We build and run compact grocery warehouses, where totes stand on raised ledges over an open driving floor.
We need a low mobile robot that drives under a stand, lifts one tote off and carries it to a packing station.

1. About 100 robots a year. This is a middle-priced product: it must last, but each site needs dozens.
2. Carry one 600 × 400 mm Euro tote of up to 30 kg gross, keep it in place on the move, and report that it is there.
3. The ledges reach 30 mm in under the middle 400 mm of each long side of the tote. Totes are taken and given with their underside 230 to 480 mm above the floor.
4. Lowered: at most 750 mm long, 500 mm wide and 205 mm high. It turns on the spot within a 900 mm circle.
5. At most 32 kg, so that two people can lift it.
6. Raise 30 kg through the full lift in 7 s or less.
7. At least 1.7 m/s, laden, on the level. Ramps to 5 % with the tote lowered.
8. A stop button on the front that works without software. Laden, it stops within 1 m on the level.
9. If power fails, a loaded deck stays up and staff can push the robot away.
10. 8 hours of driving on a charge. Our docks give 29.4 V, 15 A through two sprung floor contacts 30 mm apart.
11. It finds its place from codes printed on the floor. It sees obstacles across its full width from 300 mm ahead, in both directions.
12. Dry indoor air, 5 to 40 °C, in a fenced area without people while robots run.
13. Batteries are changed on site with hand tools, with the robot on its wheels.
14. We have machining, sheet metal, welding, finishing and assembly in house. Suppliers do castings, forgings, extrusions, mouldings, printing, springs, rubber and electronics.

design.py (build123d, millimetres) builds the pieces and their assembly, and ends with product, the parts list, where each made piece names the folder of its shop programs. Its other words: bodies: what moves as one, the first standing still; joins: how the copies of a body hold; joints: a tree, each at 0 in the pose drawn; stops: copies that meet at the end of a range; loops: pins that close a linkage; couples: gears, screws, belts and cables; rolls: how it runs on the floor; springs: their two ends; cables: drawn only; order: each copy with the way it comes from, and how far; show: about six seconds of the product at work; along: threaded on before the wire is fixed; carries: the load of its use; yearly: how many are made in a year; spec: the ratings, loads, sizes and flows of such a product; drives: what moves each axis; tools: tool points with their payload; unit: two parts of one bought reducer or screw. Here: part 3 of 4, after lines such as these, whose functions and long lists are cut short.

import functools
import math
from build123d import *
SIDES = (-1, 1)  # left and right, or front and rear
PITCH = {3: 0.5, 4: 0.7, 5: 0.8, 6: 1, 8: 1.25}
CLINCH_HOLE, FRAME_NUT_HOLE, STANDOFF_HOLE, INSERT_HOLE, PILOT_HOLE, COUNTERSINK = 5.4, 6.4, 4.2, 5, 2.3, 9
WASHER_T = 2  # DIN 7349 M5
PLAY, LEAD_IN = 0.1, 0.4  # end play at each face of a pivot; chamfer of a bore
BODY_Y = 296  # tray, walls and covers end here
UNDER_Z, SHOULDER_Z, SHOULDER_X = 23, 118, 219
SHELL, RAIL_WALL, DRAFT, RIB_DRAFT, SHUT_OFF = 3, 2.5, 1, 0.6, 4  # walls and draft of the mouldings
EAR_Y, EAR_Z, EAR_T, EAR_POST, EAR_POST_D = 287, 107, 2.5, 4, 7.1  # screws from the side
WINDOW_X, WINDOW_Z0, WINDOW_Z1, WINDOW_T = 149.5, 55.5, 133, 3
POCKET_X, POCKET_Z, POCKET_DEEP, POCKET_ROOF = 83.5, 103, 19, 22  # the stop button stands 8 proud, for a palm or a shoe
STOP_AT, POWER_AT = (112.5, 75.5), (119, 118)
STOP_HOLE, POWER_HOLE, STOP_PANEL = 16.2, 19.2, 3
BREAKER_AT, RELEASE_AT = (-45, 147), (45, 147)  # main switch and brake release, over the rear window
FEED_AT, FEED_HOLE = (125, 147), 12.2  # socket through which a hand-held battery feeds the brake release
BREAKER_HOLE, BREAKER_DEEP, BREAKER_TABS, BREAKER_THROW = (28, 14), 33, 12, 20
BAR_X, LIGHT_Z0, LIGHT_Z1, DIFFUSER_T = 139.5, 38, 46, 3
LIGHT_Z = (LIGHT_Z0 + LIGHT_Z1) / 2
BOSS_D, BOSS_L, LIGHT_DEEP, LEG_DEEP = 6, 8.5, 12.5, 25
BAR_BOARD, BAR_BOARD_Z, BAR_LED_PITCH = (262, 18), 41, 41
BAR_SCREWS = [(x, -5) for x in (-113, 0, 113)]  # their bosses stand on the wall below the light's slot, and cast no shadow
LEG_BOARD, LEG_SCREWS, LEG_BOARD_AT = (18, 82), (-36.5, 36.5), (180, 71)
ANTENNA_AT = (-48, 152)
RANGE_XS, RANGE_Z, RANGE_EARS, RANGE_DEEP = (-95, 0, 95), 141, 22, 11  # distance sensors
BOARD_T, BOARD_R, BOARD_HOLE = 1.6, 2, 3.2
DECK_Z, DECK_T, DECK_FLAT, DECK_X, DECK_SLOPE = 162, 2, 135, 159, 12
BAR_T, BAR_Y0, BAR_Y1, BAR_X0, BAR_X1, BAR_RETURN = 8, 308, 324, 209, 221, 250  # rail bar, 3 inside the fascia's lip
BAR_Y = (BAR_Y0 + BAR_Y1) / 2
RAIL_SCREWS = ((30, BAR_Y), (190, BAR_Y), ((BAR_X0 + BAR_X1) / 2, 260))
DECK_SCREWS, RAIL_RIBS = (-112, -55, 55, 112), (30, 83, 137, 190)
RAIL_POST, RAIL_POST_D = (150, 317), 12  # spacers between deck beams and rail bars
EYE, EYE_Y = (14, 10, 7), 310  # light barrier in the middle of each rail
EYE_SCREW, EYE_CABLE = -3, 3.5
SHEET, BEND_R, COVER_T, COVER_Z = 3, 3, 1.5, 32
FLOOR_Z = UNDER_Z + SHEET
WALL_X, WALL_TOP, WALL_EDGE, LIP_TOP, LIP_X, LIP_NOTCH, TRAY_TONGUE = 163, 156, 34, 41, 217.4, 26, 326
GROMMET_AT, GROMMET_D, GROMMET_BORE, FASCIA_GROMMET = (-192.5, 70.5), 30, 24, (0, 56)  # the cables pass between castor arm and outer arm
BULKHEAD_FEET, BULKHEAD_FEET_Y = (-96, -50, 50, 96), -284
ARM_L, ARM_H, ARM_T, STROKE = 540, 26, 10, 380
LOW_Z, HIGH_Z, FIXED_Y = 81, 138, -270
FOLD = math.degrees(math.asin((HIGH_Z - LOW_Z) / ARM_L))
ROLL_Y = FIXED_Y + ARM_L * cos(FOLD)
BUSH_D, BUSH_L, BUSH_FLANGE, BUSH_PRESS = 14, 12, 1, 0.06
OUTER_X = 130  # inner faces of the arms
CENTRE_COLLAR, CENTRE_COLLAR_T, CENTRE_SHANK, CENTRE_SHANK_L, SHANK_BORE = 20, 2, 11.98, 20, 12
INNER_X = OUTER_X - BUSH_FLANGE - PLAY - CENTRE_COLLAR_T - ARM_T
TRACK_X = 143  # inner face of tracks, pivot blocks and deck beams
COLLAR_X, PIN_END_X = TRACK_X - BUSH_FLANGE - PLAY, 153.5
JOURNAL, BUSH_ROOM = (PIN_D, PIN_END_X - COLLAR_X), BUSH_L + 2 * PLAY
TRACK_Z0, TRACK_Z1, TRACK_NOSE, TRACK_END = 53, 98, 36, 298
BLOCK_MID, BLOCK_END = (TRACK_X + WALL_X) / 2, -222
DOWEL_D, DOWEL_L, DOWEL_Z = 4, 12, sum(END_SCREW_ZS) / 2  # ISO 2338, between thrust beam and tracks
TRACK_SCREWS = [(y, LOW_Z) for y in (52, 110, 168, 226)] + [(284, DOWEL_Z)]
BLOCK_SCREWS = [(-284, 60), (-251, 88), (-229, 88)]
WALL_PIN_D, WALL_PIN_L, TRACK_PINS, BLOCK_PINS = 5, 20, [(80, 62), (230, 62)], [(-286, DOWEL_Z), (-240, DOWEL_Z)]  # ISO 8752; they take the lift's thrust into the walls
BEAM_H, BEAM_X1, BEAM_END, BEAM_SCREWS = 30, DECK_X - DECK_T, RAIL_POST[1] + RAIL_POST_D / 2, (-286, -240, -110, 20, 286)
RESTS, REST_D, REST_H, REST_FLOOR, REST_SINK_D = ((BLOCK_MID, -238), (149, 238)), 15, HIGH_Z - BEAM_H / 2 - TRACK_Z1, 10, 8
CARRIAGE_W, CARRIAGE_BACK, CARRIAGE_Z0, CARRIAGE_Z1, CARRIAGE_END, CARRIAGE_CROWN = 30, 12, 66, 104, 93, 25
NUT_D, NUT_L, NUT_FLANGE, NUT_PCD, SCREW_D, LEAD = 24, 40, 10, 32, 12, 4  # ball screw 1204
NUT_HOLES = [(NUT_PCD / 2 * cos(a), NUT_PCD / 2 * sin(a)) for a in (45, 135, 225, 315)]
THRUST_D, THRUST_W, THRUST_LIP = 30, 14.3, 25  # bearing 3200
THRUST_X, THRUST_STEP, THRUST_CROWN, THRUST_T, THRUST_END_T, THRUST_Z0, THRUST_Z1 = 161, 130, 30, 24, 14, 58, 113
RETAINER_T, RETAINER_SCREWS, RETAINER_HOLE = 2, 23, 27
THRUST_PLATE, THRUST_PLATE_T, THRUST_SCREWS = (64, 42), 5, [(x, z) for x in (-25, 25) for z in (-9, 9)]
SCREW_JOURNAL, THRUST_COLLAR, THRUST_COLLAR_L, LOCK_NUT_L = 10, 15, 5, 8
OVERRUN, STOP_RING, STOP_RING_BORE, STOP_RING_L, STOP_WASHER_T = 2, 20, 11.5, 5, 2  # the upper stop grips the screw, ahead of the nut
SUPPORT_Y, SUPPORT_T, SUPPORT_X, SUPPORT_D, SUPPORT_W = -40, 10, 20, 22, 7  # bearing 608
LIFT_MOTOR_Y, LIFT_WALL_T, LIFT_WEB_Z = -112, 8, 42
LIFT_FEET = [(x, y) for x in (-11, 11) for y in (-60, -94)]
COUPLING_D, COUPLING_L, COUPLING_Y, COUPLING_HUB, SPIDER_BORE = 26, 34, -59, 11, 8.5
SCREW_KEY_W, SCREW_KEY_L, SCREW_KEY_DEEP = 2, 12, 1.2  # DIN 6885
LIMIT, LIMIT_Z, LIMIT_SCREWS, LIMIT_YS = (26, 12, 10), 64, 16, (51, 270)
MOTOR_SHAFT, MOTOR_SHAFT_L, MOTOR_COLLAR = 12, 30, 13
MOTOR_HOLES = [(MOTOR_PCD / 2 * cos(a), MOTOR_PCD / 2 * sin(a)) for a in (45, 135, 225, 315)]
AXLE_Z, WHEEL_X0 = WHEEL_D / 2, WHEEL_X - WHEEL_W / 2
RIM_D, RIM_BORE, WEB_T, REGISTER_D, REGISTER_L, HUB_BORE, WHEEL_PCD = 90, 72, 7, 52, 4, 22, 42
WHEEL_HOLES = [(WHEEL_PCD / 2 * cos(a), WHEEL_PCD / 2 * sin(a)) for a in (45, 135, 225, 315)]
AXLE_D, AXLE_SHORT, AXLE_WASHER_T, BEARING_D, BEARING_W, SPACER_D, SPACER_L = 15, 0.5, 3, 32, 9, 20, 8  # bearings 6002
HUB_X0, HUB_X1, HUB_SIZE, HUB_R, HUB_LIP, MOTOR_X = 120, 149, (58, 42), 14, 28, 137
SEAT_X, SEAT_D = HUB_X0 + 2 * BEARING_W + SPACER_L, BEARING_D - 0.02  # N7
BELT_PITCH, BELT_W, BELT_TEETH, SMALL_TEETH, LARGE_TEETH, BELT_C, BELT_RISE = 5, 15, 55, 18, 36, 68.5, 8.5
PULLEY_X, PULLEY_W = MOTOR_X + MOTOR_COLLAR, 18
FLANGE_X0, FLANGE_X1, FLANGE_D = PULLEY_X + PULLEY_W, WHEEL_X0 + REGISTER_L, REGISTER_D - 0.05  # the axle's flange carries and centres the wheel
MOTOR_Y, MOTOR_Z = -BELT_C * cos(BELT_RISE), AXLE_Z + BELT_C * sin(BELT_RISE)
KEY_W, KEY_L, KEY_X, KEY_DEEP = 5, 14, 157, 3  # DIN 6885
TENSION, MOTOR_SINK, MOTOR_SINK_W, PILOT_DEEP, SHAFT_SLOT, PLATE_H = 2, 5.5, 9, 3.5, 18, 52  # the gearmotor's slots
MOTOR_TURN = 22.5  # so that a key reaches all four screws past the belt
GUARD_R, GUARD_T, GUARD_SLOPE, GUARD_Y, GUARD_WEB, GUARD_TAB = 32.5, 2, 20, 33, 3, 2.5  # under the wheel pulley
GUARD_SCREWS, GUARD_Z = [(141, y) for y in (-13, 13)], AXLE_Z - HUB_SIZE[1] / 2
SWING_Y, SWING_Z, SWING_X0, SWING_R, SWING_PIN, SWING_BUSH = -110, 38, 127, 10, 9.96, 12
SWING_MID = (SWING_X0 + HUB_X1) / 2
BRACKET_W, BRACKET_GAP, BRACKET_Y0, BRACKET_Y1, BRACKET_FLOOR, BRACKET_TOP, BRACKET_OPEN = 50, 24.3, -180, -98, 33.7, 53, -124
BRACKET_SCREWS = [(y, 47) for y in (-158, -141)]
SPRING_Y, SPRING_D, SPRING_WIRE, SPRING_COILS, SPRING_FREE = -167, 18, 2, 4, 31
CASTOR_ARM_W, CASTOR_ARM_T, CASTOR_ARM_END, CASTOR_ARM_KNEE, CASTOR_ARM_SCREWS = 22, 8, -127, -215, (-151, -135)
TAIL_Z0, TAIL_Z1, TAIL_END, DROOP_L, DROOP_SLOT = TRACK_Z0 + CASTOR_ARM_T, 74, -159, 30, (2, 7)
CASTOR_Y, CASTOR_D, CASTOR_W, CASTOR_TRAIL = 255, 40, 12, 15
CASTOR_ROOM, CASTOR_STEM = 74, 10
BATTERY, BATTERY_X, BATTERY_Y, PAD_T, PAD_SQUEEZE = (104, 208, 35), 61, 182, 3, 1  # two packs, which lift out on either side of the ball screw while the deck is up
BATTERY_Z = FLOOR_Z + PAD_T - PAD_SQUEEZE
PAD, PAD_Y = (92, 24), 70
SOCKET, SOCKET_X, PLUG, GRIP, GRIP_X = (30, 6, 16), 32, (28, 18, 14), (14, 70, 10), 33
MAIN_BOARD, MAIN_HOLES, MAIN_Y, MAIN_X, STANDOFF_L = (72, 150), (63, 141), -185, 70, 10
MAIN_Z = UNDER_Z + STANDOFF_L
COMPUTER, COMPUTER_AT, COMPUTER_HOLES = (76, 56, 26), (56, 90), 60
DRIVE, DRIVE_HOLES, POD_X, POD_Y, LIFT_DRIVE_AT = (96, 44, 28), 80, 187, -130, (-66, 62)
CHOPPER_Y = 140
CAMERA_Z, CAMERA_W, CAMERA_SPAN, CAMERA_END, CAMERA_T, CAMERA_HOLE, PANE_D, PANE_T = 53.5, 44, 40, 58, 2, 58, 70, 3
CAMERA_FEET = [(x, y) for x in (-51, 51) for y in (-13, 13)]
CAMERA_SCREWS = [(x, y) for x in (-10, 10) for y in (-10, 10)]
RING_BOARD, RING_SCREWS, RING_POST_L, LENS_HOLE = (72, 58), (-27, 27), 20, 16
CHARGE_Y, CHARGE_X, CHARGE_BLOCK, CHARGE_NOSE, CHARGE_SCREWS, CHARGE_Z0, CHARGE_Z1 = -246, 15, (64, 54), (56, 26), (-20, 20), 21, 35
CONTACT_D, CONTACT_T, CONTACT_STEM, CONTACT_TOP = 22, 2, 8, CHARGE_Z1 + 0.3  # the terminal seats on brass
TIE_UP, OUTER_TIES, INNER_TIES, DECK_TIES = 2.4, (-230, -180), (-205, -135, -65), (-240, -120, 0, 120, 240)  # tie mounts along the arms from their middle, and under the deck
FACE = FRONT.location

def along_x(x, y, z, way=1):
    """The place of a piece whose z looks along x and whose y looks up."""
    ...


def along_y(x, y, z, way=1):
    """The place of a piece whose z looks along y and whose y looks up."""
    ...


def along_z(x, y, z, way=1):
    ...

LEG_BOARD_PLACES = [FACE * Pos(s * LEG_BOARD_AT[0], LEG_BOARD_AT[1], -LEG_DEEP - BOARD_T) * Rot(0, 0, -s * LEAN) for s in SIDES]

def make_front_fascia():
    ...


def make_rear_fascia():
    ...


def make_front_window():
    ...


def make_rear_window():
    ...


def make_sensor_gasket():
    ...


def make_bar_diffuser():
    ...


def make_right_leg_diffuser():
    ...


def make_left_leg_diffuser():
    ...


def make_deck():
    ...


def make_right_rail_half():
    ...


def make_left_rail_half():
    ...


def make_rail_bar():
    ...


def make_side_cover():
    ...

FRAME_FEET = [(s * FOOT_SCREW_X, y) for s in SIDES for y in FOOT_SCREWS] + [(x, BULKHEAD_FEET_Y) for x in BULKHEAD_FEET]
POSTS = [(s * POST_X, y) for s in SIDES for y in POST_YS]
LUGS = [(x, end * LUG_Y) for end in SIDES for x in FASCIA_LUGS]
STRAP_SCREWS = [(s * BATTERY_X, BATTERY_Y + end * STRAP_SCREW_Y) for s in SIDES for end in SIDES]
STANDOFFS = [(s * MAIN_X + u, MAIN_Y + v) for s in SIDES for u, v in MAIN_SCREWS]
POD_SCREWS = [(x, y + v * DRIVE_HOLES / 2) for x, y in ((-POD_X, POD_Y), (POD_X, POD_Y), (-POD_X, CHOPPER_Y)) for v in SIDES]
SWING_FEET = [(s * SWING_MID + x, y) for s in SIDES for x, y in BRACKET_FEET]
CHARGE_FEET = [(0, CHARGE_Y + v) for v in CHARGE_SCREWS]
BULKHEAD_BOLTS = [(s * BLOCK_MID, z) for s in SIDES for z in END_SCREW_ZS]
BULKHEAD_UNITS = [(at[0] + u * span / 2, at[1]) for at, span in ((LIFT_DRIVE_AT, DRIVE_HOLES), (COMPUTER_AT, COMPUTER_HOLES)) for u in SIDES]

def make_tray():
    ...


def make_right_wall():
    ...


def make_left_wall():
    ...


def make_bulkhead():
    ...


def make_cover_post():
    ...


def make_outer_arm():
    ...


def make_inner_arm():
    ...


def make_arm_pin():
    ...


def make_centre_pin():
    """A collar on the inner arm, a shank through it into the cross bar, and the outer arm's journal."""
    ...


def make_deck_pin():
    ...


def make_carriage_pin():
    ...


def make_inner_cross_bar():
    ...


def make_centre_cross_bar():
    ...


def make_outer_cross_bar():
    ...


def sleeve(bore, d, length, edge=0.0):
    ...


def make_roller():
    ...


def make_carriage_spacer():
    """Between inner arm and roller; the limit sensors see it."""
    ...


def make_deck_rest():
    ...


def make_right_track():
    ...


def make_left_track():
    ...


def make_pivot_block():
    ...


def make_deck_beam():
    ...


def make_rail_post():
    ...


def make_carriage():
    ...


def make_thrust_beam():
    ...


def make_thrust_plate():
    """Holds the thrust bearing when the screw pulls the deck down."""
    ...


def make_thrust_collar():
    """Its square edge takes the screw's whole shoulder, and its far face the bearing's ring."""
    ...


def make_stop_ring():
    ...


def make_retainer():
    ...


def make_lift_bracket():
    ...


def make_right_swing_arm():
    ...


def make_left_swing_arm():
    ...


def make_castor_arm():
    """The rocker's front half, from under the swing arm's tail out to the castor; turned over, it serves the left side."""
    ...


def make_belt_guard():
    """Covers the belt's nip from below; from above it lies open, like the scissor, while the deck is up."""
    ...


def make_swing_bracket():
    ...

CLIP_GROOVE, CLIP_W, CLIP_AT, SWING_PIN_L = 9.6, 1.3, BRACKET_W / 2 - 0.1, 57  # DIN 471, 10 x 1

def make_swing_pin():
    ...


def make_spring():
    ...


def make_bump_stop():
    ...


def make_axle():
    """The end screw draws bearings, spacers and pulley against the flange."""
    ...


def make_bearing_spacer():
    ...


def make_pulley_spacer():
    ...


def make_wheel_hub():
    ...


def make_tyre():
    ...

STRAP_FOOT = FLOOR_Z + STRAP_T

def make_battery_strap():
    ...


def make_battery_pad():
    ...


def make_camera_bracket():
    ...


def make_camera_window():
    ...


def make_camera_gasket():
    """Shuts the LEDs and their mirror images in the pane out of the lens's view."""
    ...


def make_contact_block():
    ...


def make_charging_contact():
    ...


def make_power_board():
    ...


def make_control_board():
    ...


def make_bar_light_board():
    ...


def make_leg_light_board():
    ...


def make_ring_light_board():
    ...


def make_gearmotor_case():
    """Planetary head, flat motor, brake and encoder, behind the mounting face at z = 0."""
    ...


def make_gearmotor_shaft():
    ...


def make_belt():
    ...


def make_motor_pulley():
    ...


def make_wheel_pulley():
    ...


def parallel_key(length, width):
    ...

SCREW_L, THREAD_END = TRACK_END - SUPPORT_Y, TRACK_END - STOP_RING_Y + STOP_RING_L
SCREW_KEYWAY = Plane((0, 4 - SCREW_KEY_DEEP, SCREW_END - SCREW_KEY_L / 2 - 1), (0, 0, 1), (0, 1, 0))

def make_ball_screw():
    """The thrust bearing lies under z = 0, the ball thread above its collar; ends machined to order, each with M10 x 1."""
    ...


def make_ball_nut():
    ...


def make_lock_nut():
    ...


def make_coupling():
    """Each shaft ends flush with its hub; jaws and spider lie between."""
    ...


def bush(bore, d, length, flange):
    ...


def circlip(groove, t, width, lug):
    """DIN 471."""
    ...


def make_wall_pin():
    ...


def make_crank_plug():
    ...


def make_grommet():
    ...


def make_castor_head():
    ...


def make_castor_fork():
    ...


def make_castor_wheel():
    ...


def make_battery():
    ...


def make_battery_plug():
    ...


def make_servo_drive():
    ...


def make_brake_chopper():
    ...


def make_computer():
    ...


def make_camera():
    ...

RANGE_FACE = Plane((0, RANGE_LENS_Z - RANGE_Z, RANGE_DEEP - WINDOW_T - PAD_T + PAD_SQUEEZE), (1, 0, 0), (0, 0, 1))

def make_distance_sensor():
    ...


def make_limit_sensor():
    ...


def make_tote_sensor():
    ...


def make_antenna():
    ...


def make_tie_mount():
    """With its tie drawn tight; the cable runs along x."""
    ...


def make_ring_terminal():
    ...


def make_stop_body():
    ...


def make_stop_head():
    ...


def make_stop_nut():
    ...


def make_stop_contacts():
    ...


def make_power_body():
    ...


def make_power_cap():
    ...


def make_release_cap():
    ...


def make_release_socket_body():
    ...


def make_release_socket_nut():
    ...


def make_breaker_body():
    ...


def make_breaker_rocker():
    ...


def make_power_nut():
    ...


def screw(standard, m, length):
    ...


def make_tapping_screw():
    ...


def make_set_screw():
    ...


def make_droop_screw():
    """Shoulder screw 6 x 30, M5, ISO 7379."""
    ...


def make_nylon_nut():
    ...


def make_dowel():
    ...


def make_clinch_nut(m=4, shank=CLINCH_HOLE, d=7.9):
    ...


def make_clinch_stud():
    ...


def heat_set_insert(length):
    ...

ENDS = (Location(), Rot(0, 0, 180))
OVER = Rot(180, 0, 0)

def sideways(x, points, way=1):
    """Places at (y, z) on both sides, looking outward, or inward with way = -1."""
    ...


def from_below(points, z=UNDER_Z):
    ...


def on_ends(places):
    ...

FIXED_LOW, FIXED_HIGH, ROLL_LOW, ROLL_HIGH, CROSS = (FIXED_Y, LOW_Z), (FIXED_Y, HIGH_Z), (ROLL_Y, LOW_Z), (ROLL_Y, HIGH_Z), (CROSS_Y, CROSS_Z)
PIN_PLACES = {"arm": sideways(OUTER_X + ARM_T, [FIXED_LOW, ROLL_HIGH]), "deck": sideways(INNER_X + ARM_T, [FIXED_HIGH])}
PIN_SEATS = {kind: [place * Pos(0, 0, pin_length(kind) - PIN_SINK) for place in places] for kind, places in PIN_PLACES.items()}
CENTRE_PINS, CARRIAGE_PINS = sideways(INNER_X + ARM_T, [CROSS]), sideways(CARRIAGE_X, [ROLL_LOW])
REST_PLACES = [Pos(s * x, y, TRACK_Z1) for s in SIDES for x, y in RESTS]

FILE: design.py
NUT_PLACE = along_y(0, ROLL_Y + CARRIAGE_BACK, LOW_Z, -1)
SCREW_PLACE = along_y(0, TRACK_END, LOW_Z, -1)
THRUST_PLACE = along_y(0, TRACK_END, LOW_Z)
SUPPORT_PLACE = along_y(0, SUPPORT_Y, LOW_Z, -1)
COUPLING_PLACE = along_y(0, COUPLING_Y, LOW_Z, -1)
LIFT_MOTOR_PLACE = along_y(0, LIFT_MOTOR_Y, LOW_Z)
LIMIT_PLACES = [along_x(TRACK_X, y, LIMIT_Z, -1) for y in LIMIT_YS]

AXLE_TURN = 360 / LARGE_TEETH - BELT_RISE
AXLES = [along_x(0, 0, AXLE_Z, s) * Rot(0, 0, s * AXLE_TURN) for s in SIDES]  # their z is the distance from the robot's middle
MOTORS = sideways(MOTOR_X, [(MOTOR_Y, MOTOR_Z)])
MOTOR_CASES = [place * Rot(0, 0, s * MOTOR_TURN) for s, place in zip(SIDES, MOTORS)]
MOTOR_SHAFTS = [place * Rot(0, 0, -s * BELT_RISE) for s, place in zip(SIDES, MOTORS)]
RETAINERS = sideways(HUB_X0, [(0, AXLE_Z)], -1)
WHEEL_BEARINGS = [axle * Pos(0, 0, x) for axle in AXLES for x in (HUB_X0, SEAT_X - BEARING_W)]
SWING_PINS = sideways(SWING_MID, [(SWING_Y, SWING_Z)])
SPRING_SEATS = [Pos(s * SWING_MID, SPRING_Y, BRACKET_FLOOR) for s in SIDES]
CASTOR_XY = [(s * BLOCK_MID, end * CASTOR_Y) for end in SIDES for s in SIDES]
CASTORS = [Pos(x, y, TRACK_Z0) * Rot(0, 0, -90) for x, y in CASTOR_XY]

BAR_BOARD_PLACE = FACE * Pos(0, BAR_BOARD_Z, -LIGHT_DEEP - BOARD_T)
RANGE_PLACES = [FACE * Pos(x, RANGE_Z, -RANGE_DEEP) for x in RANGE_XS]
LIGHT_SCREWS = [BAR_BOARD_PLACE * Pos(x, v) * OVER for x, v in BAR_SCREWS] + [place * Pos(0, v) * OVER for place in LEG_BOARD_PLACES for v in LEG_SCREWS]
RANGE_SCREWS = [place * Pos(u * RANGE_EARS / 2, 0, -BOARD_T) * OVER for place in RANGE_PLACES for u in SIDES]
STOP_PLACE, POWER_PLACE = FACE * Pos(*STOP_AT, -POCKET_DEEP), FACE * Pos(*POWER_AT)
BREAKER_PLACE, RELEASE_PLACE = ENDS[1] * FACE * Pos(*BREAKER_AT), ENDS[1] * FACE * Pos(*RELEASE_AT)
FEED_PLACE = ENDS[1] * FACE * Pos(*FEED_AT)
RAIL_XY = [(s * x, -y) for s in SIDES for x, y in RAIL_SCREWS]
RING_Z = CAMERA_Z - RING_POST_L
CONTACT_XY = [(s * CHARGE_X, CHARGE_Y) for s in SIDES]
DRIVE_PLACES = [*sideways(POD_X - DRIVE[2] / 2, [(POD_Y, FLOOR_Z + DRIVE[1] / 2)]), along_y(LIFT_DRIVE_AT[0], -BODY_Y, LIFT_DRIVE_AT[1])]
BATTERY_SOCKETS = [(s * BATTERY_X + SOCKET_X, BATTERY_Y - BATTERY[1] / 2 - SOCKET[1], BATTERY_Z + BATTERY[2] / 2) for s in SIDES]
RAIL_POST_XY = [(s * RAIL_POST[0], end * RAIL_POST[1]) for end in SIDES for s in SIDES]
TIES = {"Outer arm-2": [along_x(OUTER_X, *CROSS, -1) * Rot(0, 0, -FOLD) * Pos(-at, 0) for at in OUTER_TIES],
        "Inner arm-2": [along_x(INNER_X, *CROSS, -1) * Rot(0, 0, FOLD) * Pos(-at, 0) for at in INNER_TIES],
        "Deck-1": [along_z(0, y, DECK_Z - DECK_T, -1) * Rot(0, 0, 90) for y in DECK_TIES]}

if __name__ == "__main__":
    cap, button, countersunk = (functools.partial(screw, standard) for standard in ("ISO4762", "ISO7380", "ISO10642"))
    pivot_bush, swing_bush = bush(12, BUSH_D + BUSH_PRESS, BUSH_L, 20), bush(10, SWING_BUSH + BUSH_PRESS, 10, 18)
    thick_washer_m5, thick_washer_m6, tie_mount = sleeve(5.3, 15, WASHER_T), sleeve(6.4, 17, AXLE_WASHER_T), make_tie_mount()
    frame_nut, clinch_nut, clinch_stud, insert, tapping_screw = make_clinch_nut(5, FRAME_NUT_HOLE, 8.7), make_clinch_nut(), make_clinch_stud(), heat_set_insert(8), make_tapping_screw()

    board_standoff, ear_standoff, short_insert = sleeve(3, STANDOFF_HOLE, STANDOFF_L), sleeve(4, EAR_POST_D, EAR_POST), heat_set_insert(4)
    gearmotor_case, gearmotor_shaft, grommet, cover_post = make_gearmotor_case(), make_gearmotor_shaft(), make_grommet(), make_cover_post()
    belt, wheel_pulley, motor_pulley, servo_drive = make_belt(), make_wheel_pulley(), make_motor_pulley(), make_servo_drive()
    assembly = Compound(children=[
        Location() * make_tray(),  # Tray-1
        Location() * make_left_wall(),  # Left wall-1
        Location() * make_right_wall(),  # Right wall-1
        Location() * make_bulkhead(),  # Bulkhead-1
        *[Pos(x, y, FLOOR_Z + SHEET) * frame_nut for x, y in FRAME_FEET],  # Frame nut
        *[place * button(5, 10) for place in from_below(FRAME_FEET)],  # Frame screw, thread lock
        *[place * clinch_nut for place in from_below(CAMERA_FEET)],  # Camera nut
        *[place * clinch_nut for place in from_below(STRAP_SCREWS)],  # Strap nut
        *[Pos(x, y, UNDER_Z) * board_standoff for x, y in STANDOFFS],  # Board standoff
        *[place * ear_standoff for place in sideways(WALL_X, [(end * EAR_Y, EAR_Z) for end in SIDES])],  # Ear standoff
        *[place * grommet for place in [*sideways(WALL_X, [GROMMET_AT]), along_y(FASCIA_GROMMET[0], -BODY_Y, FASCIA_GROMMET[1], -1)]],  # Grommet

        Location() * make_left_swing_arm(),  # Left swing arm-1
        Location() * make_right_swing_arm(),  # Right swing arm-1
        *[Pos(0, 0, TAIL_Z0 - CASTOR_ARM_T / 2) * turn * make_castor_arm() for turn in (Rot(0, 180, 0), Location())],  # Castor arm
        *[place * cap(5, 20) for place in from_below([(s * SWING_MID, y) for s in SIDES for y in CASTOR_ARM_SCREWS], TRACK_Z0)],  # Castor arm screw, thread lock
        *[place * swing_bush for outer, inner in zip(sideways(HUB_X1, [(SWING_Y, SWING_Z)]), sideways(SWING_X0, [(SWING_Y, SWING_Z)], -1)) for place in (outer, inner)],  # Swing bush
        *[place * sleeve(20.4, BEARING_D, BEARING_W, 0.3) for place in WHEEL_BEARINGS],  # Wheel bearing outer ring
        *[place * sleeve(AXLE_D, 20.4, BEARING_W) for place in WHEEL_BEARINGS],  # Wheel bearing inner ring
        *[axle * Pos(0, 0, HUB_X0 + BEARING_W) * make_bearing_spacer() for axle in AXLES],  # Bearing spacer
        *[axle * Pos(0, 0, SEAT_X) * make_pulley_spacer() for axle in AXLES],  # Pulley spacer
        *[axle * Pos(0, 0, HUB_X0) * make_axle() for axle in AXLES],  # Axle
        *[place * make_retainer() for place in RETAINERS],  # Retainer
        *[place * Pos(s * RETAINER_SCREWS, 0, RETAINER_T) * button(4, 8) for place in RETAINERS for s in SIDES],  # Retainer screw
        *[axle * Plane((0, AXLE_D / 2 - KEY_DEEP, KEY_X), (0, 0, 1), (0, 1, 0)).location * parallel_key(KEY_L, KEY_W) for axle in AXLES],  # Key
        *[axle * Pos(0, 0, PULLEY_X) * wheel_pulley for axle in AXLES],  # Wheel pulley
        *[place * gearmotor_case for place in MOTOR_CASES],  # Gearmotor case
        *[place * gearmotor_shaft for place in MOTOR_SHAFTS],  # Gearmotor shaft
        *[place * Pos(u, v, HUB_X1 - MOTOR_X - MOTOR_SINK) * cap(5, 16) for place in MOTOR_CASES for u, v in MOTOR_HOLES],  # Wheel motor screw
        *[place * Pos(0, 0, MOTOR_COLLAR) * motor_pulley for place in MOTOR_SHAFTS],  # Motor pulley
        *[place * Pos(0, 0, MOTOR_COLLAR + PULLEY_W) * thick_washer_m5 for place in MOTOR_SHAFTS],  # Pulley washer
        *[place * Pos(0, 0, MOTOR_COLLAR + PULLEY_W + WASHER_T) * button(5, 10) for place in MOTOR_SHAFTS],  # Pulley screw, thread lock
        *[along_x(s * (PULLEY_X + PULLEY_W / 2), 0, AXLE_Z) * Rot(0, 0, -BELT_RISE) * belt for s in SIDES],  # Belt
        *[place * thick_washer_m6 for place in RETAINERS],  # Axle washer
        *[place * Pos(0, 0, AXLE_WASHER_T) * button(6, 16) for place in RETAINERS],  # Axle screw, thread lock
        *[axle * Pos(0, 0, WHEEL_X0) * make_wheel_hub() for axle in AXLES],  # Wheel hub
        *[axle * Pos(0, 0, WHEEL_X0) * make_tyre() for axle in AXLES],  # Tyre
        *[axle * Pos(u, v, FLANGE_X1 + WEB_T) * cap(5, 12) for axle in AXLES for u, v in WHEEL_HOLES],  # Wheel screw, thread lock
        *[turn * make_belt_guard() for turn in reversed(ENDS)],  # Belt guard
        *[turn * place * button(3, 8) for turn in reversed(ENDS) for place in from_below(GUARD_SCREWS, GUARD_Z - GUARD_TAB)],  # Guard screw
        *[Pos(s * SWING_MID, 0, 0) * make_swing_bracket() for s in SIDES],  # Swing bracket
        *[place * make_swing_pin() for place in SWING_PINS],  # Swing pin
        *[place * Pos(0, 0, z) * circlip(CLIP_GROOVE, 1, 1.8, 3.3) for place in SWING_PINS for z in (BRACKET_W / 2, -BRACKET_W / 2 - 1)],  # Swing circlip
        *[place * make_spring() for place in SPRING_SEATS],  # Spring
        *[place * make_bump_stop() for place in SPRING_SEATS],  # Bump stop
        *[place * make_droop_screw() for place in SPRING_SEATS],  # Droop screw
        *[place * button(5, 10) for place in from_below(SWING_FEET + LIFT_FEET)],  # Foot screw, thread lock
        *[place * button(5, 10) for place in sideways(WALL_X + SHEET, BRACKET_SCREWS)],  # Bracket screw, thread lock

        *[place * make_castor_head() for place in CASTORS],  # Castor head
        *[place * make_castor_fork() for place in CASTORS],  # Castor fork
        *[place * make_castor_wheel() for place in CASTORS],  # Castor wheel

        *[along_x(s * (INNER_X + ARM_T / 2), *CROSS) * Rot(0, 0, -FOLD) * make_inner_arm() for s in SIDES],  # Inner arm
        *[along_x(s * (OUTER_X + ARM_T / 2), *CROSS) * Rot(0, 0, FOLD) * make_outer_arm() for s in SIDES],  # Outer arm
        along_x(0, *FIXED_HIGH) * make_inner_cross_bar(),  # Inner cross bar-1
        along_x(0, *CROSS) * make_centre_cross_bar(),  # Centre cross bar-1
        along_x(0, *ROLL_HIGH) * make_outer_cross_bar(),  # Outer cross bar-1
        *[place * pivot_bush for place in sideways(INNER_X, [ROLL_LOW], -1)],  # Carriage bush
        *[place * pivot_bush for place in sideways(OUTER_X + ARM_T, [CROSS])],  # Centre bush
        *[place * pivot_bush for place in sideways(TRACK_X, [FIXED_LOW], -1)],  # Block bush
        *[place * pivot_bush for place in sideways(TRACK_X, [FIXED_HIGH], -1)],  # Deck bush
        *[place * make_arm_pin() for place in PIN_PLACES["arm"]],  # Arm pin
        *[place * make_centre_pin() for place in CENTRE_PINS],  # Centre pin
        *[place * make_deck_pin() for place in PIN_PLACES["deck"]],  # Deck pin
        *[place * make_carriage_pin() for place in CARRIAGE_PINS],  # Carriage pin
        *[place * Pos(0, 0, BUSH_ROOM) * make_carriage_spacer() for place in CARRIAGE_PINS],  # Carriage spacer
        *[place * cap(5, 25) for place in PIN_SEATS["arm"]],  # Arm pin screw, thread lock
        *[place * Pos(0, 0, CENTRE_COLLAR_T + BUSH_ROOM) * thick_washer_m5 for place in CENTRE_PINS],  # Centre washer
        *[place * Pos(0, 0, CENTRE_COLLAR_T + BUSH_ROOM + WASHER_T) * cap(5, 50) for place in CENTRE_PINS],  # Centre pin screw, thread lock
        *[place * cap(5, 35) for place in PIN_SEATS["deck"]],  # Deck pin screw, thread lock
        *[place * thick_washer_m5 for place in sideways(OUTER_X, [FIXED_LOW], -1)],  # Arm washer
        *[place * make_nylon_nut() for place in sideways(OUTER_X - WASHER_T, [FIXED_LOW], -1)],  # Arm nut
        *[place * make_roller() for place in sideways(COLLAR_X + PLAY, [ROLL_LOW, ROLL_HIGH])],  # Roller
        Pos(0, *ROLL_LOW) * make_carriage(),  # Carriage-1
        NUT_PLACE * make_ball_nut(),  # Ball nut-1
        *[NUT_PLACE * Pos(u, v, -NUT_FLANGE) * OVER * button(4, 16) for u, v in NUT_HOLES],  # Ball nut screw, thread lock
        SCREW_PLACE * make_ball_screw(),  # Ball screw-1
        THRUST_PLACE * sleeve(16, THRUST_D, THRUST_W, 0.6),  # Thrust bearing outer ring-1
        THRUST_PLACE * sleeve(10, 16, THRUST_W),  # Thrust bearing inner ring-1
        SCREW_PLACE * make_thrust_collar(),  # Thrust collar-1
        SCREW_PLACE * make_thrust_plate(),  # Thrust plate-1
        *[SCREW_PLACE * Pos(u, v, THRUST_PLATE_T) * cap(5, 16) for u, v in THRUST_SCREWS],  # Thrust plate screw
        SCREW_PLACE * Pos(0, 0, THREAD_END - STOP_RING_L) * make_stop_ring(),  # Stop ring-1
        SCREW_PLACE * Pos(0, 0, THREAD_END) * sleeve(10.5, STOP_RING, STOP_WASHER_T),  # Stop washer-1
        *[place * make_lock_nut() for place in (THRUST_PLACE * Pos(0, 0, THRUST_W), SCREW_PLACE * Pos(0, 0, THREAD_END + STOP_WASHER_T))],  # Lock nut
        SUPPORT_PLACE * sleeve(12.5, SUPPORT_D, SUPPORT_W, 0.3),  # Support bearing outer ring-1
        SUPPORT_PLACE * sleeve(8, 12.5, SUPPORT_W),  # Support bearing inner ring-1
        SUPPORT_PLACE * Pos(0, 0, SUPPORT_W) * circlip(7.6, 0.8, 1.5, 3.2),  # Support circlip-1
        SCREW_PLACE * SCREW_KEYWAY.location * parallel_key(SCREW_KEY_L, SCREW_KEY_W),  # Screw key-1
        COUPLING_PLACE * make_coupling(),  # Coupling-1
        *[COUPLING_PLACE * along_y(0, top, z) * make_set_screw() for top, z in ((9.8, COUPLING_HUB / 2), (12.5, COUPLING_L - COUPLING_HUB / 2))],  # Set screw
        Location() * make_lift_bracket(),  # Lift bracket-1
        LIFT_MOTOR_PLACE * make_gearmotor_case(),  # Lift gearmotor case-1
        LIFT_MOTOR_PLACE * make_gearmotor_shaft(),  # Lift gearmotor shaft-1
        *[LIFT_MOTOR_PLACE * Pos(u, v, LIFT_WALL_T) * cap(5, 16) for u, v in MOTOR_HOLES],  # Lift motor screw
        Location() * make_left_track(),  # Left track-1
        Location() * make_right_track(),  # Right track-1
        *[Pos(s * BLOCK_MID, 0, 0) * make_pivot_block() for s in SIDES],  # Pivot block
        *[place * make_deck_rest() for place in REST_PLACES],  # Deck rest
        *[place * Pos(0, 0, REST_FLOOR) * button(4, 16) for place in REST_PLACES],  # Deck rest screw, thread lock
        *[place * make_limit_sensor() for place in LIMIT_PLACES],  # Limit sensor
        *[place * Pos(u * LIMIT_SCREWS / 2, 0, LIMIT[2]) * button(3, 16) for place in LIMIT_PLACES for u in SIDES],  # Limit sensor screw
        Location() * make_thrust_beam(),  # Thrust beam-1
        *[along_y(s * BLOCK_MID, TRACK_END - DOWEL_L / 2, DOWEL_Z) * make_dowel() for s in SIDES],  # Dowel
        *[along_y(x, TRACK_END + THRUST_END_T - 6.5, z) * cap(6, 20) for x, z in BULKHEAD_BOLTS],  # Thrust beam screw
        *[along_y(x, -BODY_Y - SHEET, z, -1) * button(6, 16) for x, z in BULKHEAD_BOLTS],  # Bulkhead screw
        *[place * button(5, 10) for place in sideways(WALL_X + SHEET, BLOCK_SCREWS + TRACK_SCREWS)],  # Wall screw, thread lock
        *[place * make_wall_pin() for place in sideways(WALL_X + SHEET, BLOCK_PINS + TRACK_PINS)],  # Wall pin

        *[Pos(0, 0, HIGH_Z) * turn * make_deck_beam() for turn in (Rot(0, 180, 0), Location())],  # Deck beam
        Location() * make_deck(),  # Deck-1
        *[place * button(4, 12) for place in sideways(DECK_X, [(y, HIGH_Z) for y in BEAM_SCREWS])],  # Beam screw
        *[end * Pos(0, 0, DECK_Z) * make_rail_bar() for end in ENDS],  # Rail bar
        *[place * button(5, 8) for place in on_ends(from_below([(x, -BAR_Y) for x in DECK_SCREWS], DECK_Z - DECK_T))],  # Rail bar screw, thread lock
        *[Pos(x, y, HIGH_Z + BEAM_H / 2) * make_rail_post() for x, y in RAIL_POST_XY],  # Rail post
        *[place * cap(5, 45) for place in from_below(RAIL_POST_XY, HIGH_Z - BEAM_H / 2)],  # Rail post screw
        *[end * make_left_rail_half() for end in ENDS],  # Left rail half
        *[end * make_right_rail_half() for end in ENDS],  # Right rail half
        *[place * insert for place in on_ends(from_below(RAIL_XY, DECK_Z + BAR_T))],  # Rail insert
        *[place * button(4, 16) for place in on_ends(from_below(RAIL_XY[::3], DECK_Z - DECK_T))],  # Rail screw
        *[place * countersunk(4, 16) for place in on_ends(from_below(RAIL_XY[1:3] + RAIL_XY[4:], DECK_Z))],  # Rail end screw
        Pos(0, -EYE_Y, DECK_Z) * make_tote_sensor(),  # Tote sensor receiver-1
        ENDS[1] * Pos(0, -EYE_Y, DECK_Z) * make_tote_sensor(),  # Tote sensor emitter-1
        *[place * button(3, 6) for place in on_ends(from_below([(EYE_SCREW, -EYE_Y)], DECK_Z - DECK_T))],  # Tote sensor screw
        *[place * tie_mount for places in TIES.values() for place in places],  # Tie mount

        *[Pos(s * BATTERY_X, BATTERY_Y + end * PAD_Y, FLOOR_Z) * make_battery_pad() for s in SIDES for end in SIDES],  # Battery pad
        *[Pos(s * BATTERY_X, BATTERY_Y, BATTERY_Z) * make_battery() for s in SIDES],  # Battery
        *[Pos(at) * make_battery_plug() for at in BATTERY_SOCKETS],  # Battery plug
        *[Pos(s * BATTERY_X, BATTERY_Y, 0) * make_battery_strap() for s in SIDES],  # Battery strap
        *[Pos(x, y, STRAP_FOOT) * button(4, 8) for x, y in STRAP_SCREWS],  # Strap screw
        Pos(-MAIN_X, MAIN_Y, MAIN_Z) * make_power_board(),  # Power board-1
        Pos(MAIN_X, MAIN_Y, MAIN_Z) * make_control_board(),  # Control board-1
        *[Pos(x, y, MAIN_Z + BOARD_T) * button(3, 6) for x, y in STANDOFFS],  # Board screw
        *[place * servo_drive for place in DRIVE_PLACES],  # Servo drive
        along_x(DRIVE[2] / 2 - POD_X, CHOPPER_Y, FLOOR_Z + DRIVE[1] / 2, -1) * make_brake_chopper(),  # Brake chopper-1
        *[place * button(4, 10) for place in from_below(POD_SCREWS)],  # Pod screw, thread lock
        along_y(COMPUTER_AT[0], -BODY_Y, COMPUTER_AT[1]) * make_computer(),  # Computer-1
        *[along_y(x, -BODY_Y - SHEET, z, -1) * button(4, 10) for x, z in BULKHEAD_UNITS],  # Unit screw, thread lock
        Pos(0, 0, FLOOR_Z) * make_camera_window(),  # Camera window-1
        Location() * make_camera_bracket(),  # Camera bracket-1
        *[Pos(x, y, FLOOR_Z + CAMERA_T) * button(4, 8) for x, y in CAMERA_FEET],  # Camera bracket screw
        Pos(0, 0, CAMERA_Z) * make_camera(),  # Camera-1
        *[place * button(3, 6) for place in from_below(CAMERA_SCREWS, CAMERA_Z - CAMERA_T)],  # Camera screw
        *[along_z(x, 0, CAMERA_Z, -1) * sleeve(3, STANDOFF_HOLE, RING_POST_L) for x in RING_SCREWS],  # Ring light standoff
        along_z(0, 0, RING_Z, -1) * make_ring_light_board(),  # Ring light board-1
        *[along_z(x, 0, RING_Z - BOARD_T, -1) * button(3, 6) for x in RING_SCREWS],  # Ring light screw
        along_z(0, 0, RING_Z - BOARD_T, -1) * make_camera_gasket(),  # Camera gasket-1
        Pos(0, CHARGE_Y, 0) * make_contact_block(),  # Contact block-1
        *[Pos(x, y, CHARGE_Z1) * insert for x, y in CHARGE_FEET],  # Contact block insert
        *[place * button(4, 12) for place in from_below(CHARGE_FEET)],  # Contact block screw
        *[Pos(x, y, CHARGE_Z0) * make_charging_contact() for x, y in CONTACT_XY],  # Charging contact
        *[Pos(x, y, CONTACT_TOP) * make_ring_terminal() for x, y in CONTACT_XY],  # Ring terminal
        *[Pos(x, y, CONTACT_TOP + 1) * button(4, 8) for x, y in CONTACT_XY],  # Terminal screw

        Location() * make_front_fascia(),  # Front fascia-1
        ENDS[1] * make_rear_fascia(),  # Rear fascia-1
        FACE * Pos(0, 0, -WINDOW_T) * make_front_window(),  # Front window-1
        ENDS[1] * FACE * Pos(0, 0, -WINDOW_T) * make_rear_window(),  # Rear window-1
        ENDS[1] * FACE * Pos(0, LOW_Z) * make_crank_plug(),  # Crank plug-1
        *[end * FACE * Pos(0, LIGHT_Z, -DIFFUSER_T) * make_bar_diffuser() for end in ENDS],  # Bar diffuser
        *[end * make_left_leg_diffuser() for end in ENDS],  # Left leg diffuser
        *[end * make_right_leg_diffuser() for end in ENDS],  # Right leg diffuser
        *[end * BAR_BOARD_PLACE * make_bar_light_board() for end in ENDS],  # Bar light board
        *[place * make_leg_light_board() for place in on_ends(LEG_BOARD_PLACES)],  # Leg light board
        *[place * tapping_screw for place in on_ends(LIGHT_SCREWS)],  # Light screw
        *[place * make_distance_sensor() for place in on_ends(RANGE_PLACES)],  # Distance sensor
        *[place * RANGE_FACE.location * make_sensor_gasket() for place in on_ends(RANGE_PLACES)],  # Sensor gasket
        *[place * tapping_screw for place in on_ends(RANGE_SCREWS)],  # Distance sensor screw
        FACE * Pos(*ANTENNA_AT, -SHELL) * make_antenna(),  # Antenna-1
        STOP_PLACE * make_stop_body(),  # Stop button body-1
        STOP_PLACE * make_stop_head(),  # Stop button head-1
        STOP_PLACE * Pos(0, 0, 2 - STOP_PANEL) * make_stop_nut(),  # Stop button nut-1
        STOP_PLACE * make_stop_contacts(),  # Stop button contacts-1
        POWER_PLACE * make_power_body(),  # Power button body-1
        POWER_PLACE * make_power_cap(),  # Power button cap-1
        POWER_PLACE * make_power_nut(),  # Power button nut-1
        BREAKER_PLACE * make_breaker_body(),  # Main switch body-1
        BREAKER_PLACE * Pos(0, 0, 1) * Rot(0, BREAKER_THROW / 2, 0) * make_breaker_rocker(),  # Main switch rocker-1
        RELEASE_PLACE * make_power_body(),  # Brake release body-1
        RELEASE_PLACE * make_release_cap(),  # Brake release cap-1
        RELEASE_PLACE * make_power_nut(),  # Brake release nut-1
        FEED_PLACE * make_release_socket_body(),  # Release socket body-1
        FEED_PLACE * make_release_socket_nut(),  # Release socket nut-1
        *[place * short_insert for place in from_below(LUGS, FLOOR_Z)],  # Fascia insert
        *[place * button(4, 8) for place in from_below(LUGS)],  # Fascia screw
        *[place * button(4, 8) for place in sideways(WALL_X + EAR_POST + EAR_T, [(end * EAR_Y, EAR_Z) for end in SIDES])],  # Ear screw
        *[turn * make_side_cover() for turn in reversed(ENDS)],  # Side cover
        *[along_z(x, y, SHOULDER_Z, -1) * clinch_stud for x, y in POSTS],  # Cover stud
        *[Pos(x, y, FLOOR_Z) * cover_post for x, y in POSTS],  # Cover post
        *[place * button(4, 10) for place in from_below(POSTS)],  # Post screw, thread lock
    ])


# ---------------------------------------------------------------- Product
BLUE, PALE, GREY = "#3d7fc0 paint", "#d0d2d6 paint", "#9a9896 paint"
SHEET_ALLOY, BAR_ALLOY, SHEET_STEEL, WALL_STEEL, PIN_STEEL = "aluminium 5052-H32", "aluminium 6061-T6", "steel DC01", "structural steel S355MC", "alloy steel 42CrMo4"

MADE = {
    "Tray": (SHEET_ALLOY, BLUE), "Left wall": (WALL_STEEL, PALE), "Right wall": (WALL_STEEL, PALE), "Bulkhead": (SHEET_STEEL, PALE),  # walls and bulkhead take the lift's thrust
    "Side cover": (SHEET_ALLOY, PALE), "Cover post": (BAR_ALLOY, "aluminium"), "Deck": (SHEET_ALLOY, GREY), "Rail bar": (BAR_ALLOY, "aluminium"),
    **{name: ("PC-ABS", "#3d7fc0 plastic") for name in ("Front fascia", "Rear fascia", "Left rail half", "Right rail half")},
    "Front window": ("acrylic", "black plastic"), "Rear window": ("acrylic", "black plastic"), "Bar diffuser": ("acrylic", "white plastic"),
    "Left leg diffuser": ("resin", "white plastic"), "Right leg diffuser": ("resin", "white plastic"),
    "Inner arm": (BAR_ALLOY, "aluminium"), "Outer arm": (BAR_ALLOY, "aluminium"), "Inner cross bar": (BAR_ALLOY, "aluminium"), "Outer cross bar": (BAR_ALLOY, "aluminium"),
    "Arm pin": (PIN_STEEL, "blackened steel"), "Centre pin": (PIN_STEEL, "blackened steel"), "Deck pin": (PIN_STEEL, "blackened steel"), "Carriage pin": (PIN_STEEL, "blackened steel"),
    "Roller": ("acetal (POM)", "white plastic"), "Left track": (BAR_ALLOY, "aluminium"), "Right track": (BAR_ALLOY, "aluminium"), "Pivot block": (BAR_ALLOY, "aluminium"),
    "Deck beam": (BAR_ALLOY, "aluminium"), "Carriage": ("aluminium 7075-T6", "aluminium"), "Thrust beam": (BAR_ALLOY, "aluminium"), "Retainer": (SHEET_ALLOY, "aluminium"),
    "Lift bracket": (BAR_ALLOY, "aluminium"), "Left swing arm": (BAR_ALLOY, "aluminium"), "Right swing arm": (BAR_ALLOY, "aluminium"), "Swing bracket": (BAR_ALLOY, "aluminium"),
    "Swing pin": ("stainless steel 303", "stainless steel"), "Spring": ("spring steel", "zinc steel"), "Bump stop": ("rubber NBR", "black rubber"),
    "Axle": (PIN_STEEL, "blackened steel"), "Bearing spacer": ("stainless steel 303", "stainless steel"), "Wheel hub": (BAR_ALLOY, "aluminium"), "Tyre": ("TPU", "#d9482b plastic"),
    "Battery strap": (SHEET_ALLOY, "aluminium"), "Battery pad": ("foam", "black plastic"), "Camera bracket": (SHEET_ALLOY, "aluminium"), "Camera window": ("acrylic", "clear"),
    "Contact block": ("PA12", "black plastic"), "Charging contact": ("brass C360", "nickel"),
    "Power board": ("FR4", "green plastic"), "Control board": ("FR4", "green plastic"), "Bar light board": ("FR4", "white plastic"), "Leg light board": ("FR4", "white plastic"), "Ring light board": ("FR4", "white plastic"),
    "Castor arm": ("structural steel S355", "zinc steel"), "Rail post": (BAR_ALLOY, "aluminium"), "Belt guard": ("PA12", "black plastic"),
    "Centre cross bar": (BAR_ALLOY, "aluminium"), "Carriage spacer": (PIN_STEEL, "blackened steel"), "Thrust collar": (PIN_STEEL, "blackened steel"), "Thrust plate": ("mild steel S235", "zinc steel"),
    "Stop ring": ("TPU", "black plastic"), "Deck rest": ("acetal (POM)", "black plastic"), "Sensor gasket": ("foam", "black plastic"),
    "Camera gasket": ("foam", "black plastic"), "Pulley spacer": ("stainless steel 303", "stainless steel"),
}
# Screws named "thread lock" come with a locking patch; the rest and the castors' stems get a drop of medium thread lock, but for those at a moulding, which it would craze.
STANDARD = {
    "CLINCH M5": ["Frame nut"], "CLINCH M4": ["Camera nut", "Strap nut"], "STANDOFF M3x10": ["Board standoff"], "STANDOFF M3x20": ["Ring light standoff"], "STANDOFF M4x4": ["Ear standoff"], "STUD M4x10": ["Cover stud"],
    "INSERT M4x8": ["Rail insert", "Contact block insert"], "INSERT M4x4": ["Fascia insert"], "TAPPING 2.9x9.5": ["Light screw", "Distance sensor screw"], "ISO4026 M4x5": ["Set screw"], "ISO7040 M5": ["Arm nut"],
    "BEARING 6002": ["Wheel bearing outer ring", "Wheel bearing inner ring"], "BEARING 608": ["Support bearing outer ring", "Support bearing inner ring"], "ISO2338 4x12": ["Dowel"], "ISO7089 M10": ["Stop washer"],
    "ISO7380 M3x6": ["Board screw", "Camera screw", "Ring light screw", "Tote sensor screw"], "ISO7380 M3x8": ["Guard screw"], "ISO7380 M3x16": ["Limit sensor screw"],
    "ISO7380 M4x8": ["Ear screw", "Fascia screw", "Retainer screw", "Camera bracket screw", "Terminal screw", "Strap screw"], "ISO7380 M4x10": ["Pod screw, thread lock", "Unit screw, thread lock", "Post screw, thread lock"],
    "ISO7380 M4x12": ["Beam screw", "Contact block screw"], "ISO7380 M4x16": ["Ball nut screw, thread lock", "Rail screw", "Deck rest screw, thread lock"],
    "ISO10642 M4x16": ["Rail end screw"], "ISO4762 M5x12": ["Wheel screw, thread lock"], "ISO4762 M5x20": ["Castor arm screw, thread lock"],
    "ISO7380 M5x8": ["Rail bar screw, thread lock"], "ISO7380 M5x10": ["Pulley screw, thread lock", "Foot screw, thread lock", "Bracket screw, thread lock", "Wall screw, thread lock", "Frame screw, thread lock"],
    "ISO7380 M6x16": ["Axle screw, thread lock", "Bulkhead screw"], "ISO4762 M5x16": ["Wheel motor screw", "Lift motor screw", "Thrust plate screw"],
    "ISO4762 M5x25": ["Arm pin screw, thread lock"], "ISO4762 M5x35": ["Deck pin screw, thread lock"], "ISO4762 M5x45": ["Rail post screw"], "ISO4762 M5x50": ["Centre pin screw, thread lock"], "ISO4762 M6x20": ["Thrust beam screw"],
}


def thread(d, start, end, male=False, pitch=None):
    return {"male": male, "d": d, "pitch": pitch or PITCH[d], "from": list(start), "to": list(end)}


def taps(m, points, z0, z1):
    return [thread(m, (u, v, z0), (u, v, z1)) for u, v in points]


def unit(name, material, finish, grams, threads=(), **words):
    return {"bought": name, "material": material, "finish": finish, "grams": grams, **({"threads": list(threads)} if threads else {}), **words}


GEARMOTOR = "brushless servo gearmotor 24 V 200 W with planetary gearbox 4:1, output 2.4 N m at 750 rpm, spring brake 0.5 N m 6 W on the motor, encoder 1024 lines with Hall sensors"
LIFT_GEARMOTOR = "brushless servo gearmotor 24 V 200 W with planetary gearbox 5:1, output 3 N m at 600 rpm, spring brake 0.8 N m on the motor, encoder 1024 lines with Hall sensors"
BALL_SCREW = "ball screw and nut 12 x 4, thread 271 long, 8.8 kN"
THRUST_BEARING = "double-row angular contact ball bearing 3200, 10 x 30 x 14.3, sealed, 7.6 kN"
CASTOR = "swivel castor 40 x 12, conductive tread, sealed races, wheel on a sealed ball bearing 625, stem M8 x 10, 40 kg at 2 m/s"
STOP_BUTTON = "emergency stop button 16 mm, 30 mm head, twist release, 3 NC"
POWER_BUTTON = "push button for a 19 mm hole, momentary, 5 A, with a green power symbol lit by 12 V"
RELEASE_BUTTON = "push button for a 19 mm hole, latching, 1 NO and 1 NC, 5 A"
RELEASE_SOCKET = "panel socket for a DC plug 5.5 x 2.1, 5 A, thread M12 x 1, with its nut"
BREAKER = "rocker switch with circuit breaker 25 A 32 V DC, trip-free, snap-in, cut-out 28 x 14, panel 3"
PIVOT_BUSH = unit("flanged plain bush 12 x 14 x 12, flange 20, plastic", "PA6", "grey plastic", 0.9)
WASHER_M5 = unit("thick washer DIN 7349 M5, 15 x 2, zinc steel", "steel", "zinc steel", 2.4)
DRIVE_EARS = [(u * DRIVE_HOLES / 2, 0) for u in SIDES]
DRIVE_FEET = [thread(4, (u, -DRIVE[1] / 2, DRIVE[2] / 2), (u, 8 - DRIVE[1] / 2, DRIVE[2] / 2)) for u, _ in DRIVE_EARS]
BUTTON_NECK, BUTTON_NUT = [thread(19, (0, 0, 0), (0, 0, -16), True, 1)], [thread(19, (0, 0, -WINDOW_T), (0, 0, -WINDOW_T - 3), pitch=1)]
UNITS = {
    "Gearmotor case": unit(GEARMOTOR, "steel", "black paint", 1400, taps(5, MOTOR_HOLES, 0, -11)),
    "Gearmotor shaft": unit(GEARMOTOR, "steel", "steel", 60, taps(5, [(0, 0)], MOTOR_SHAFT_L, MOTOR_SHAFT_L - 10)),
    "Lift gearmotor case": unit(LIFT_GEARMOTOR, "steel", "black paint", 1400, taps(5, MOTOR_HOLES, 0, -11)), "Lift gearmotor shaft": unit(LIFT_GEARMOTOR, "steel", "steel", 60),
    "Belt": unit("timing belt HTD 5M, 5 mm pitch, 15 wide, endless 275, 55 teeth", "rubber", "black rubber", 16, flexible=True),
    "Motor pulley": unit("timing pulley HTD 5M, 18 teeth, 15 wide, bore 12 with keyway", "aluminium", "aluminium", 21),
    "Wheel pulley": unit("timing pulley HTD 5M, 36 teeth, 15 wide, bore 15 with keyway", "aluminium", "aluminium", 105),
    "Key": unit("parallel key DIN6885 A 5 x 5 x 14", "steel", "steel", 2.5),
    "Screw key": unit("parallel key DIN6885 A 2 x 2 x 12", "steel", "steel", 0.3),
    "Pulley washer": WASHER_M5, "Arm washer": WASHER_M5, "Centre washer": WASHER_M5,
    "Axle washer": unit("thick washer DIN 7349 M6, 17 x 3, zinc steel", "steel", "zinc steel", 4.6),
    "Swing bush": unit("flanged plain bush 10 x 12 x 10, flange 18, plastic", "PA6", "grey plastic", 0.7),
    "Carriage bush": PIVOT_BUSH, "Centre bush": PIVOT_BUSH, "Block bush": PIVOT_BUSH, "Deck bush": PIVOT_BUSH,
    "Swing circlip": unit("shaft circlip DIN 471 10 x 1, groove 9.6 x 1.1", "spring steel", "blackened steel", 0.4, flexible=True),
    "Support circlip": unit("shaft circlip DIN 471 8 x 0.8, groove 7.6 x 0.9", "spring steel", "blackened steel", 0.2, flexible=True),
    "Droop screw": unit("shoulder screw 6 x 30, M5, ISO 7379, 12.9", "steel", "blackened steel", 11, [thread(5, (0, 0, 0), (0, 0, -9.5), True)]),
    "Ball screw": unit(BALL_SCREW, "steel", "steel", 290, [thread(SCREW_JOURNAL, (0, 0, z0), (0, 0, z1), True, 1) for z0, z1 in ((-THRUST_W, -23.5), (THREAD_END + STOP_WASHER_T, SCREW_L))]),
    "Ball nut": unit(BALL_SCREW, "steel", "steel", 137),
    "Lock nut": unit("bearing lock nut M10 x 1, self-locking", "steel", "blackened steel", 6, [thread(SCREW_JOURNAL, (0, 0, 0), (0, 0, LOCK_NUT_L), pitch=1)]),
    "Thrust bearing outer ring": unit(THRUST_BEARING, "steel", "steel", 38), "Thrust bearing inner ring": unit(THRUST_BEARING, "steel", "steel", 13),
    "Coupling": unit("jaw coupling 26 x 34, steel hubs, bores 8 and 12 with keyways, 9 N m", "steel", "steel", 85, [thread(4, (0, COUPLING_D / 2, z), (0, y, z)) for y, z in ((5, COUPLING_HUB / 2), (7.8, COUPLING_L - COUPLING_HUB / 2))]),
    "Wall pin": unit("slotted spring pin ISO 8752 5 x 20, heavy duty, 17.54 kN", "spring steel", "blackened steel", 1.8),
    "Crank plug": unit("blind rubber grommet, hole 10, panel 3", "rubber", "black rubber", 0.5, flexible=True),
    "Grommet": unit("rubber grommet, bore 24, hole 30, panel 3", "rubber", "black rubber", 3, flexible=True),
    "Castor head": unit(CASTOR, "steel", "zinc steel", 20, [thread(8, (0, 0, 0), (0, 0, CASTOR_STEM), True)]),
    "Castor fork": unit(CASTOR, "steel", "zinc steel", 50), "Castor wheel": unit(CASTOR, "TPU", "dark grey plastic", 20),
    "Battery": unit("lithium-ion battery pack 25.2 V 10 Ah with protection, fuse, thermistor and CAN, 30 A, for use in parallel", "ABS", "black plastic", 1500),
    "Battery plug": unit("latching battery plug, 2 poles 45 A and 3 signal pins", "PA6", "yellow plastic", 12),
    "Brake chopper": unit("brake chopper for a 24 V rail, on at 31 V, with its resistor 3.3 ohm, 50 W, 290 W peak", "aluminium", "black paint", 190, DRIVE_FEET),
    "Servo drive": unit("servo drive 24 V, 12 A, 30 A peak, CAN, two STO inputs, separate logic and brake supplies, brake output that holds at half voltage, forced brake release input, torque limits for each direction set over CAN, encoder input", "aluminium", "black paint", 180, taps(4, DRIVE_EARS, 0, 8) + DRIVE_FEET),
    "Computer": unit("fanless computer 12 V 8 W with Wi-Fi, USB and CAN", "aluminium", "black paint", 170, taps(4, [(u * COMPUTER_HOLES / 2, 0) for u in SIDES], 0, 8)),
    "Camera": unit("global-shutter USB camera 5 V 1 W with M12 lens", "aluminium", "black paint", 35, taps(3, CAMERA_SCREWS, 0, 6)),
    "Distance sensor": unit("infrared time-of-flight distance sensor, 8 x 8 zones over 60 degrees, 5 V 0.4 W, I2C with enable input and settable address", "ABS", "black plastic", 5),
    "Limit sensor": unit("inductive proximity sensor 12 V, 4 mm, flat", "PBT-GF30", "yellow plastic", 8),
    "Tote sensor receiver": unit("light barrier receiver 12 V", "ABS", "black plastic", 3, taps(3, [(EYE_SCREW, 0)], 0, 5)),
    "Tote sensor emitter": unit("light barrier emitter 12 V, red", "ABS", "red plastic", 3, taps(3, [(EYE_SCREW, 0)], 0, 5)),
    "Antenna": unit("self-adhesive Wi-Fi antenna 2.4 and 5 GHz", "FR4", "black plastic", 2),
    "Tie mount": unit("self-adhesive cable tie mount 12 x 12 with its tie", "PA6", "black plastic", 0.3),
    "Ring terminal": unit("ring terminal M4, 2.5 mm2, insulated", "copper", "tin", 1.5),
    "Stop button body": unit(STOP_BUTTON, "PA6", "black plastic", 4, [thread(16, (0, 0, -9.5), (0, 0, -0.5), True, 1)]), "Stop button head": unit(STOP_BUTTON, "PA6", "red plastic", 6),
    "Stop button nut": unit(STOP_BUTTON, "PA6", "grey plastic", 1, [thread(16, (0, 0, -6), (0, 0, -2), pitch=1)]), "Stop button contacts": unit(STOP_BUTTON, "PA6", "grey plastic", 8),
    "Power button body": unit(POWER_BUTTON, "stainless steel", "black paint", 16, BUTTON_NECK), "Power button cap": unit(POWER_BUTTON, "PC", "#6fd61e plastic", 1),
    "Power button nut": unit(POWER_BUTTON, "brass", "nickel", 3, BUTTON_NUT),
    "Brake release body": unit(RELEASE_BUTTON, "stainless steel", "black paint", 16, BUTTON_NECK), "Brake release cap": unit(RELEASE_BUTTON, "PC", "yellow plastic", 1), "Brake release nut": unit(RELEASE_BUTTON, "brass", "nickel", 3, BUTTON_NUT),
    "Release socket body": unit(RELEASE_SOCKET, "brass", "nickel", 8, [thread(12, (0, 0, 0), (0, 0, -12), True, 1)]),
    "Release socket nut": unit(RELEASE_SOCKET, "brass", "nickel", 1, [thread(12, (0, 0, -SHELL), (0, 0, -SHELL - 2.5), pitch=1)]),
    "Main switch body": unit(BREAKER, "PA6", "black plastic", 26), "Main switch rocker": unit(BREAKER, "PA6", "black plastic", 2),
}


def lot(name, count=1, which=0):
    """The copies in one lot of `count`: lot 0 is the left side or the front, lot 1 the right side or the rear."""
    return [f"{name}-{which * count + k + 1}" for k in range(count)]


def one(name, which=0):
    return f"{name}-{which + 1}"


def lots(which, *entries):
    """The same lot of several pieces, each given by its name or by (name, count)."""
    return [copy for entry in entries for copy in lot(*((entry, 1) if isinstance(entry, str) else entry), which)]


def joined(copies, host, how):
    return [[copy, host, how] for copy in copies]


HANDS = list(enumerate(zip(SIDES, ("left", "right"), ("Left", "Right"))))
CASTOR_NAMES = [f"{end} {side} castor" for end in ("front", "rear") for side in ("left", "right")]
ROLLERS = [(f"{side} {level} roller", body, [s * TRACK_X, *at]) for _, (s, side, _) in HANDS for level, body, at in (("carriage", "carriage", ROLL_LOW), ("deck", "outer arms", ROLL_HIGH))]
TIE_HOSTS = [host for host, places in TIES.items() for _ in places]
TIED = {host: [one("Tie mount", k) for k, on in enumerate(TIE_HOSTS) if on == host] for host in TIES}
BULKHEAD_NUTS = lot("Frame nut", len(FRAME_FEET))[-len(BULKHEAD_FEET):]
X, Y, Z = [1, 0, 0], [0, 1, 0], [0, 0, 1]
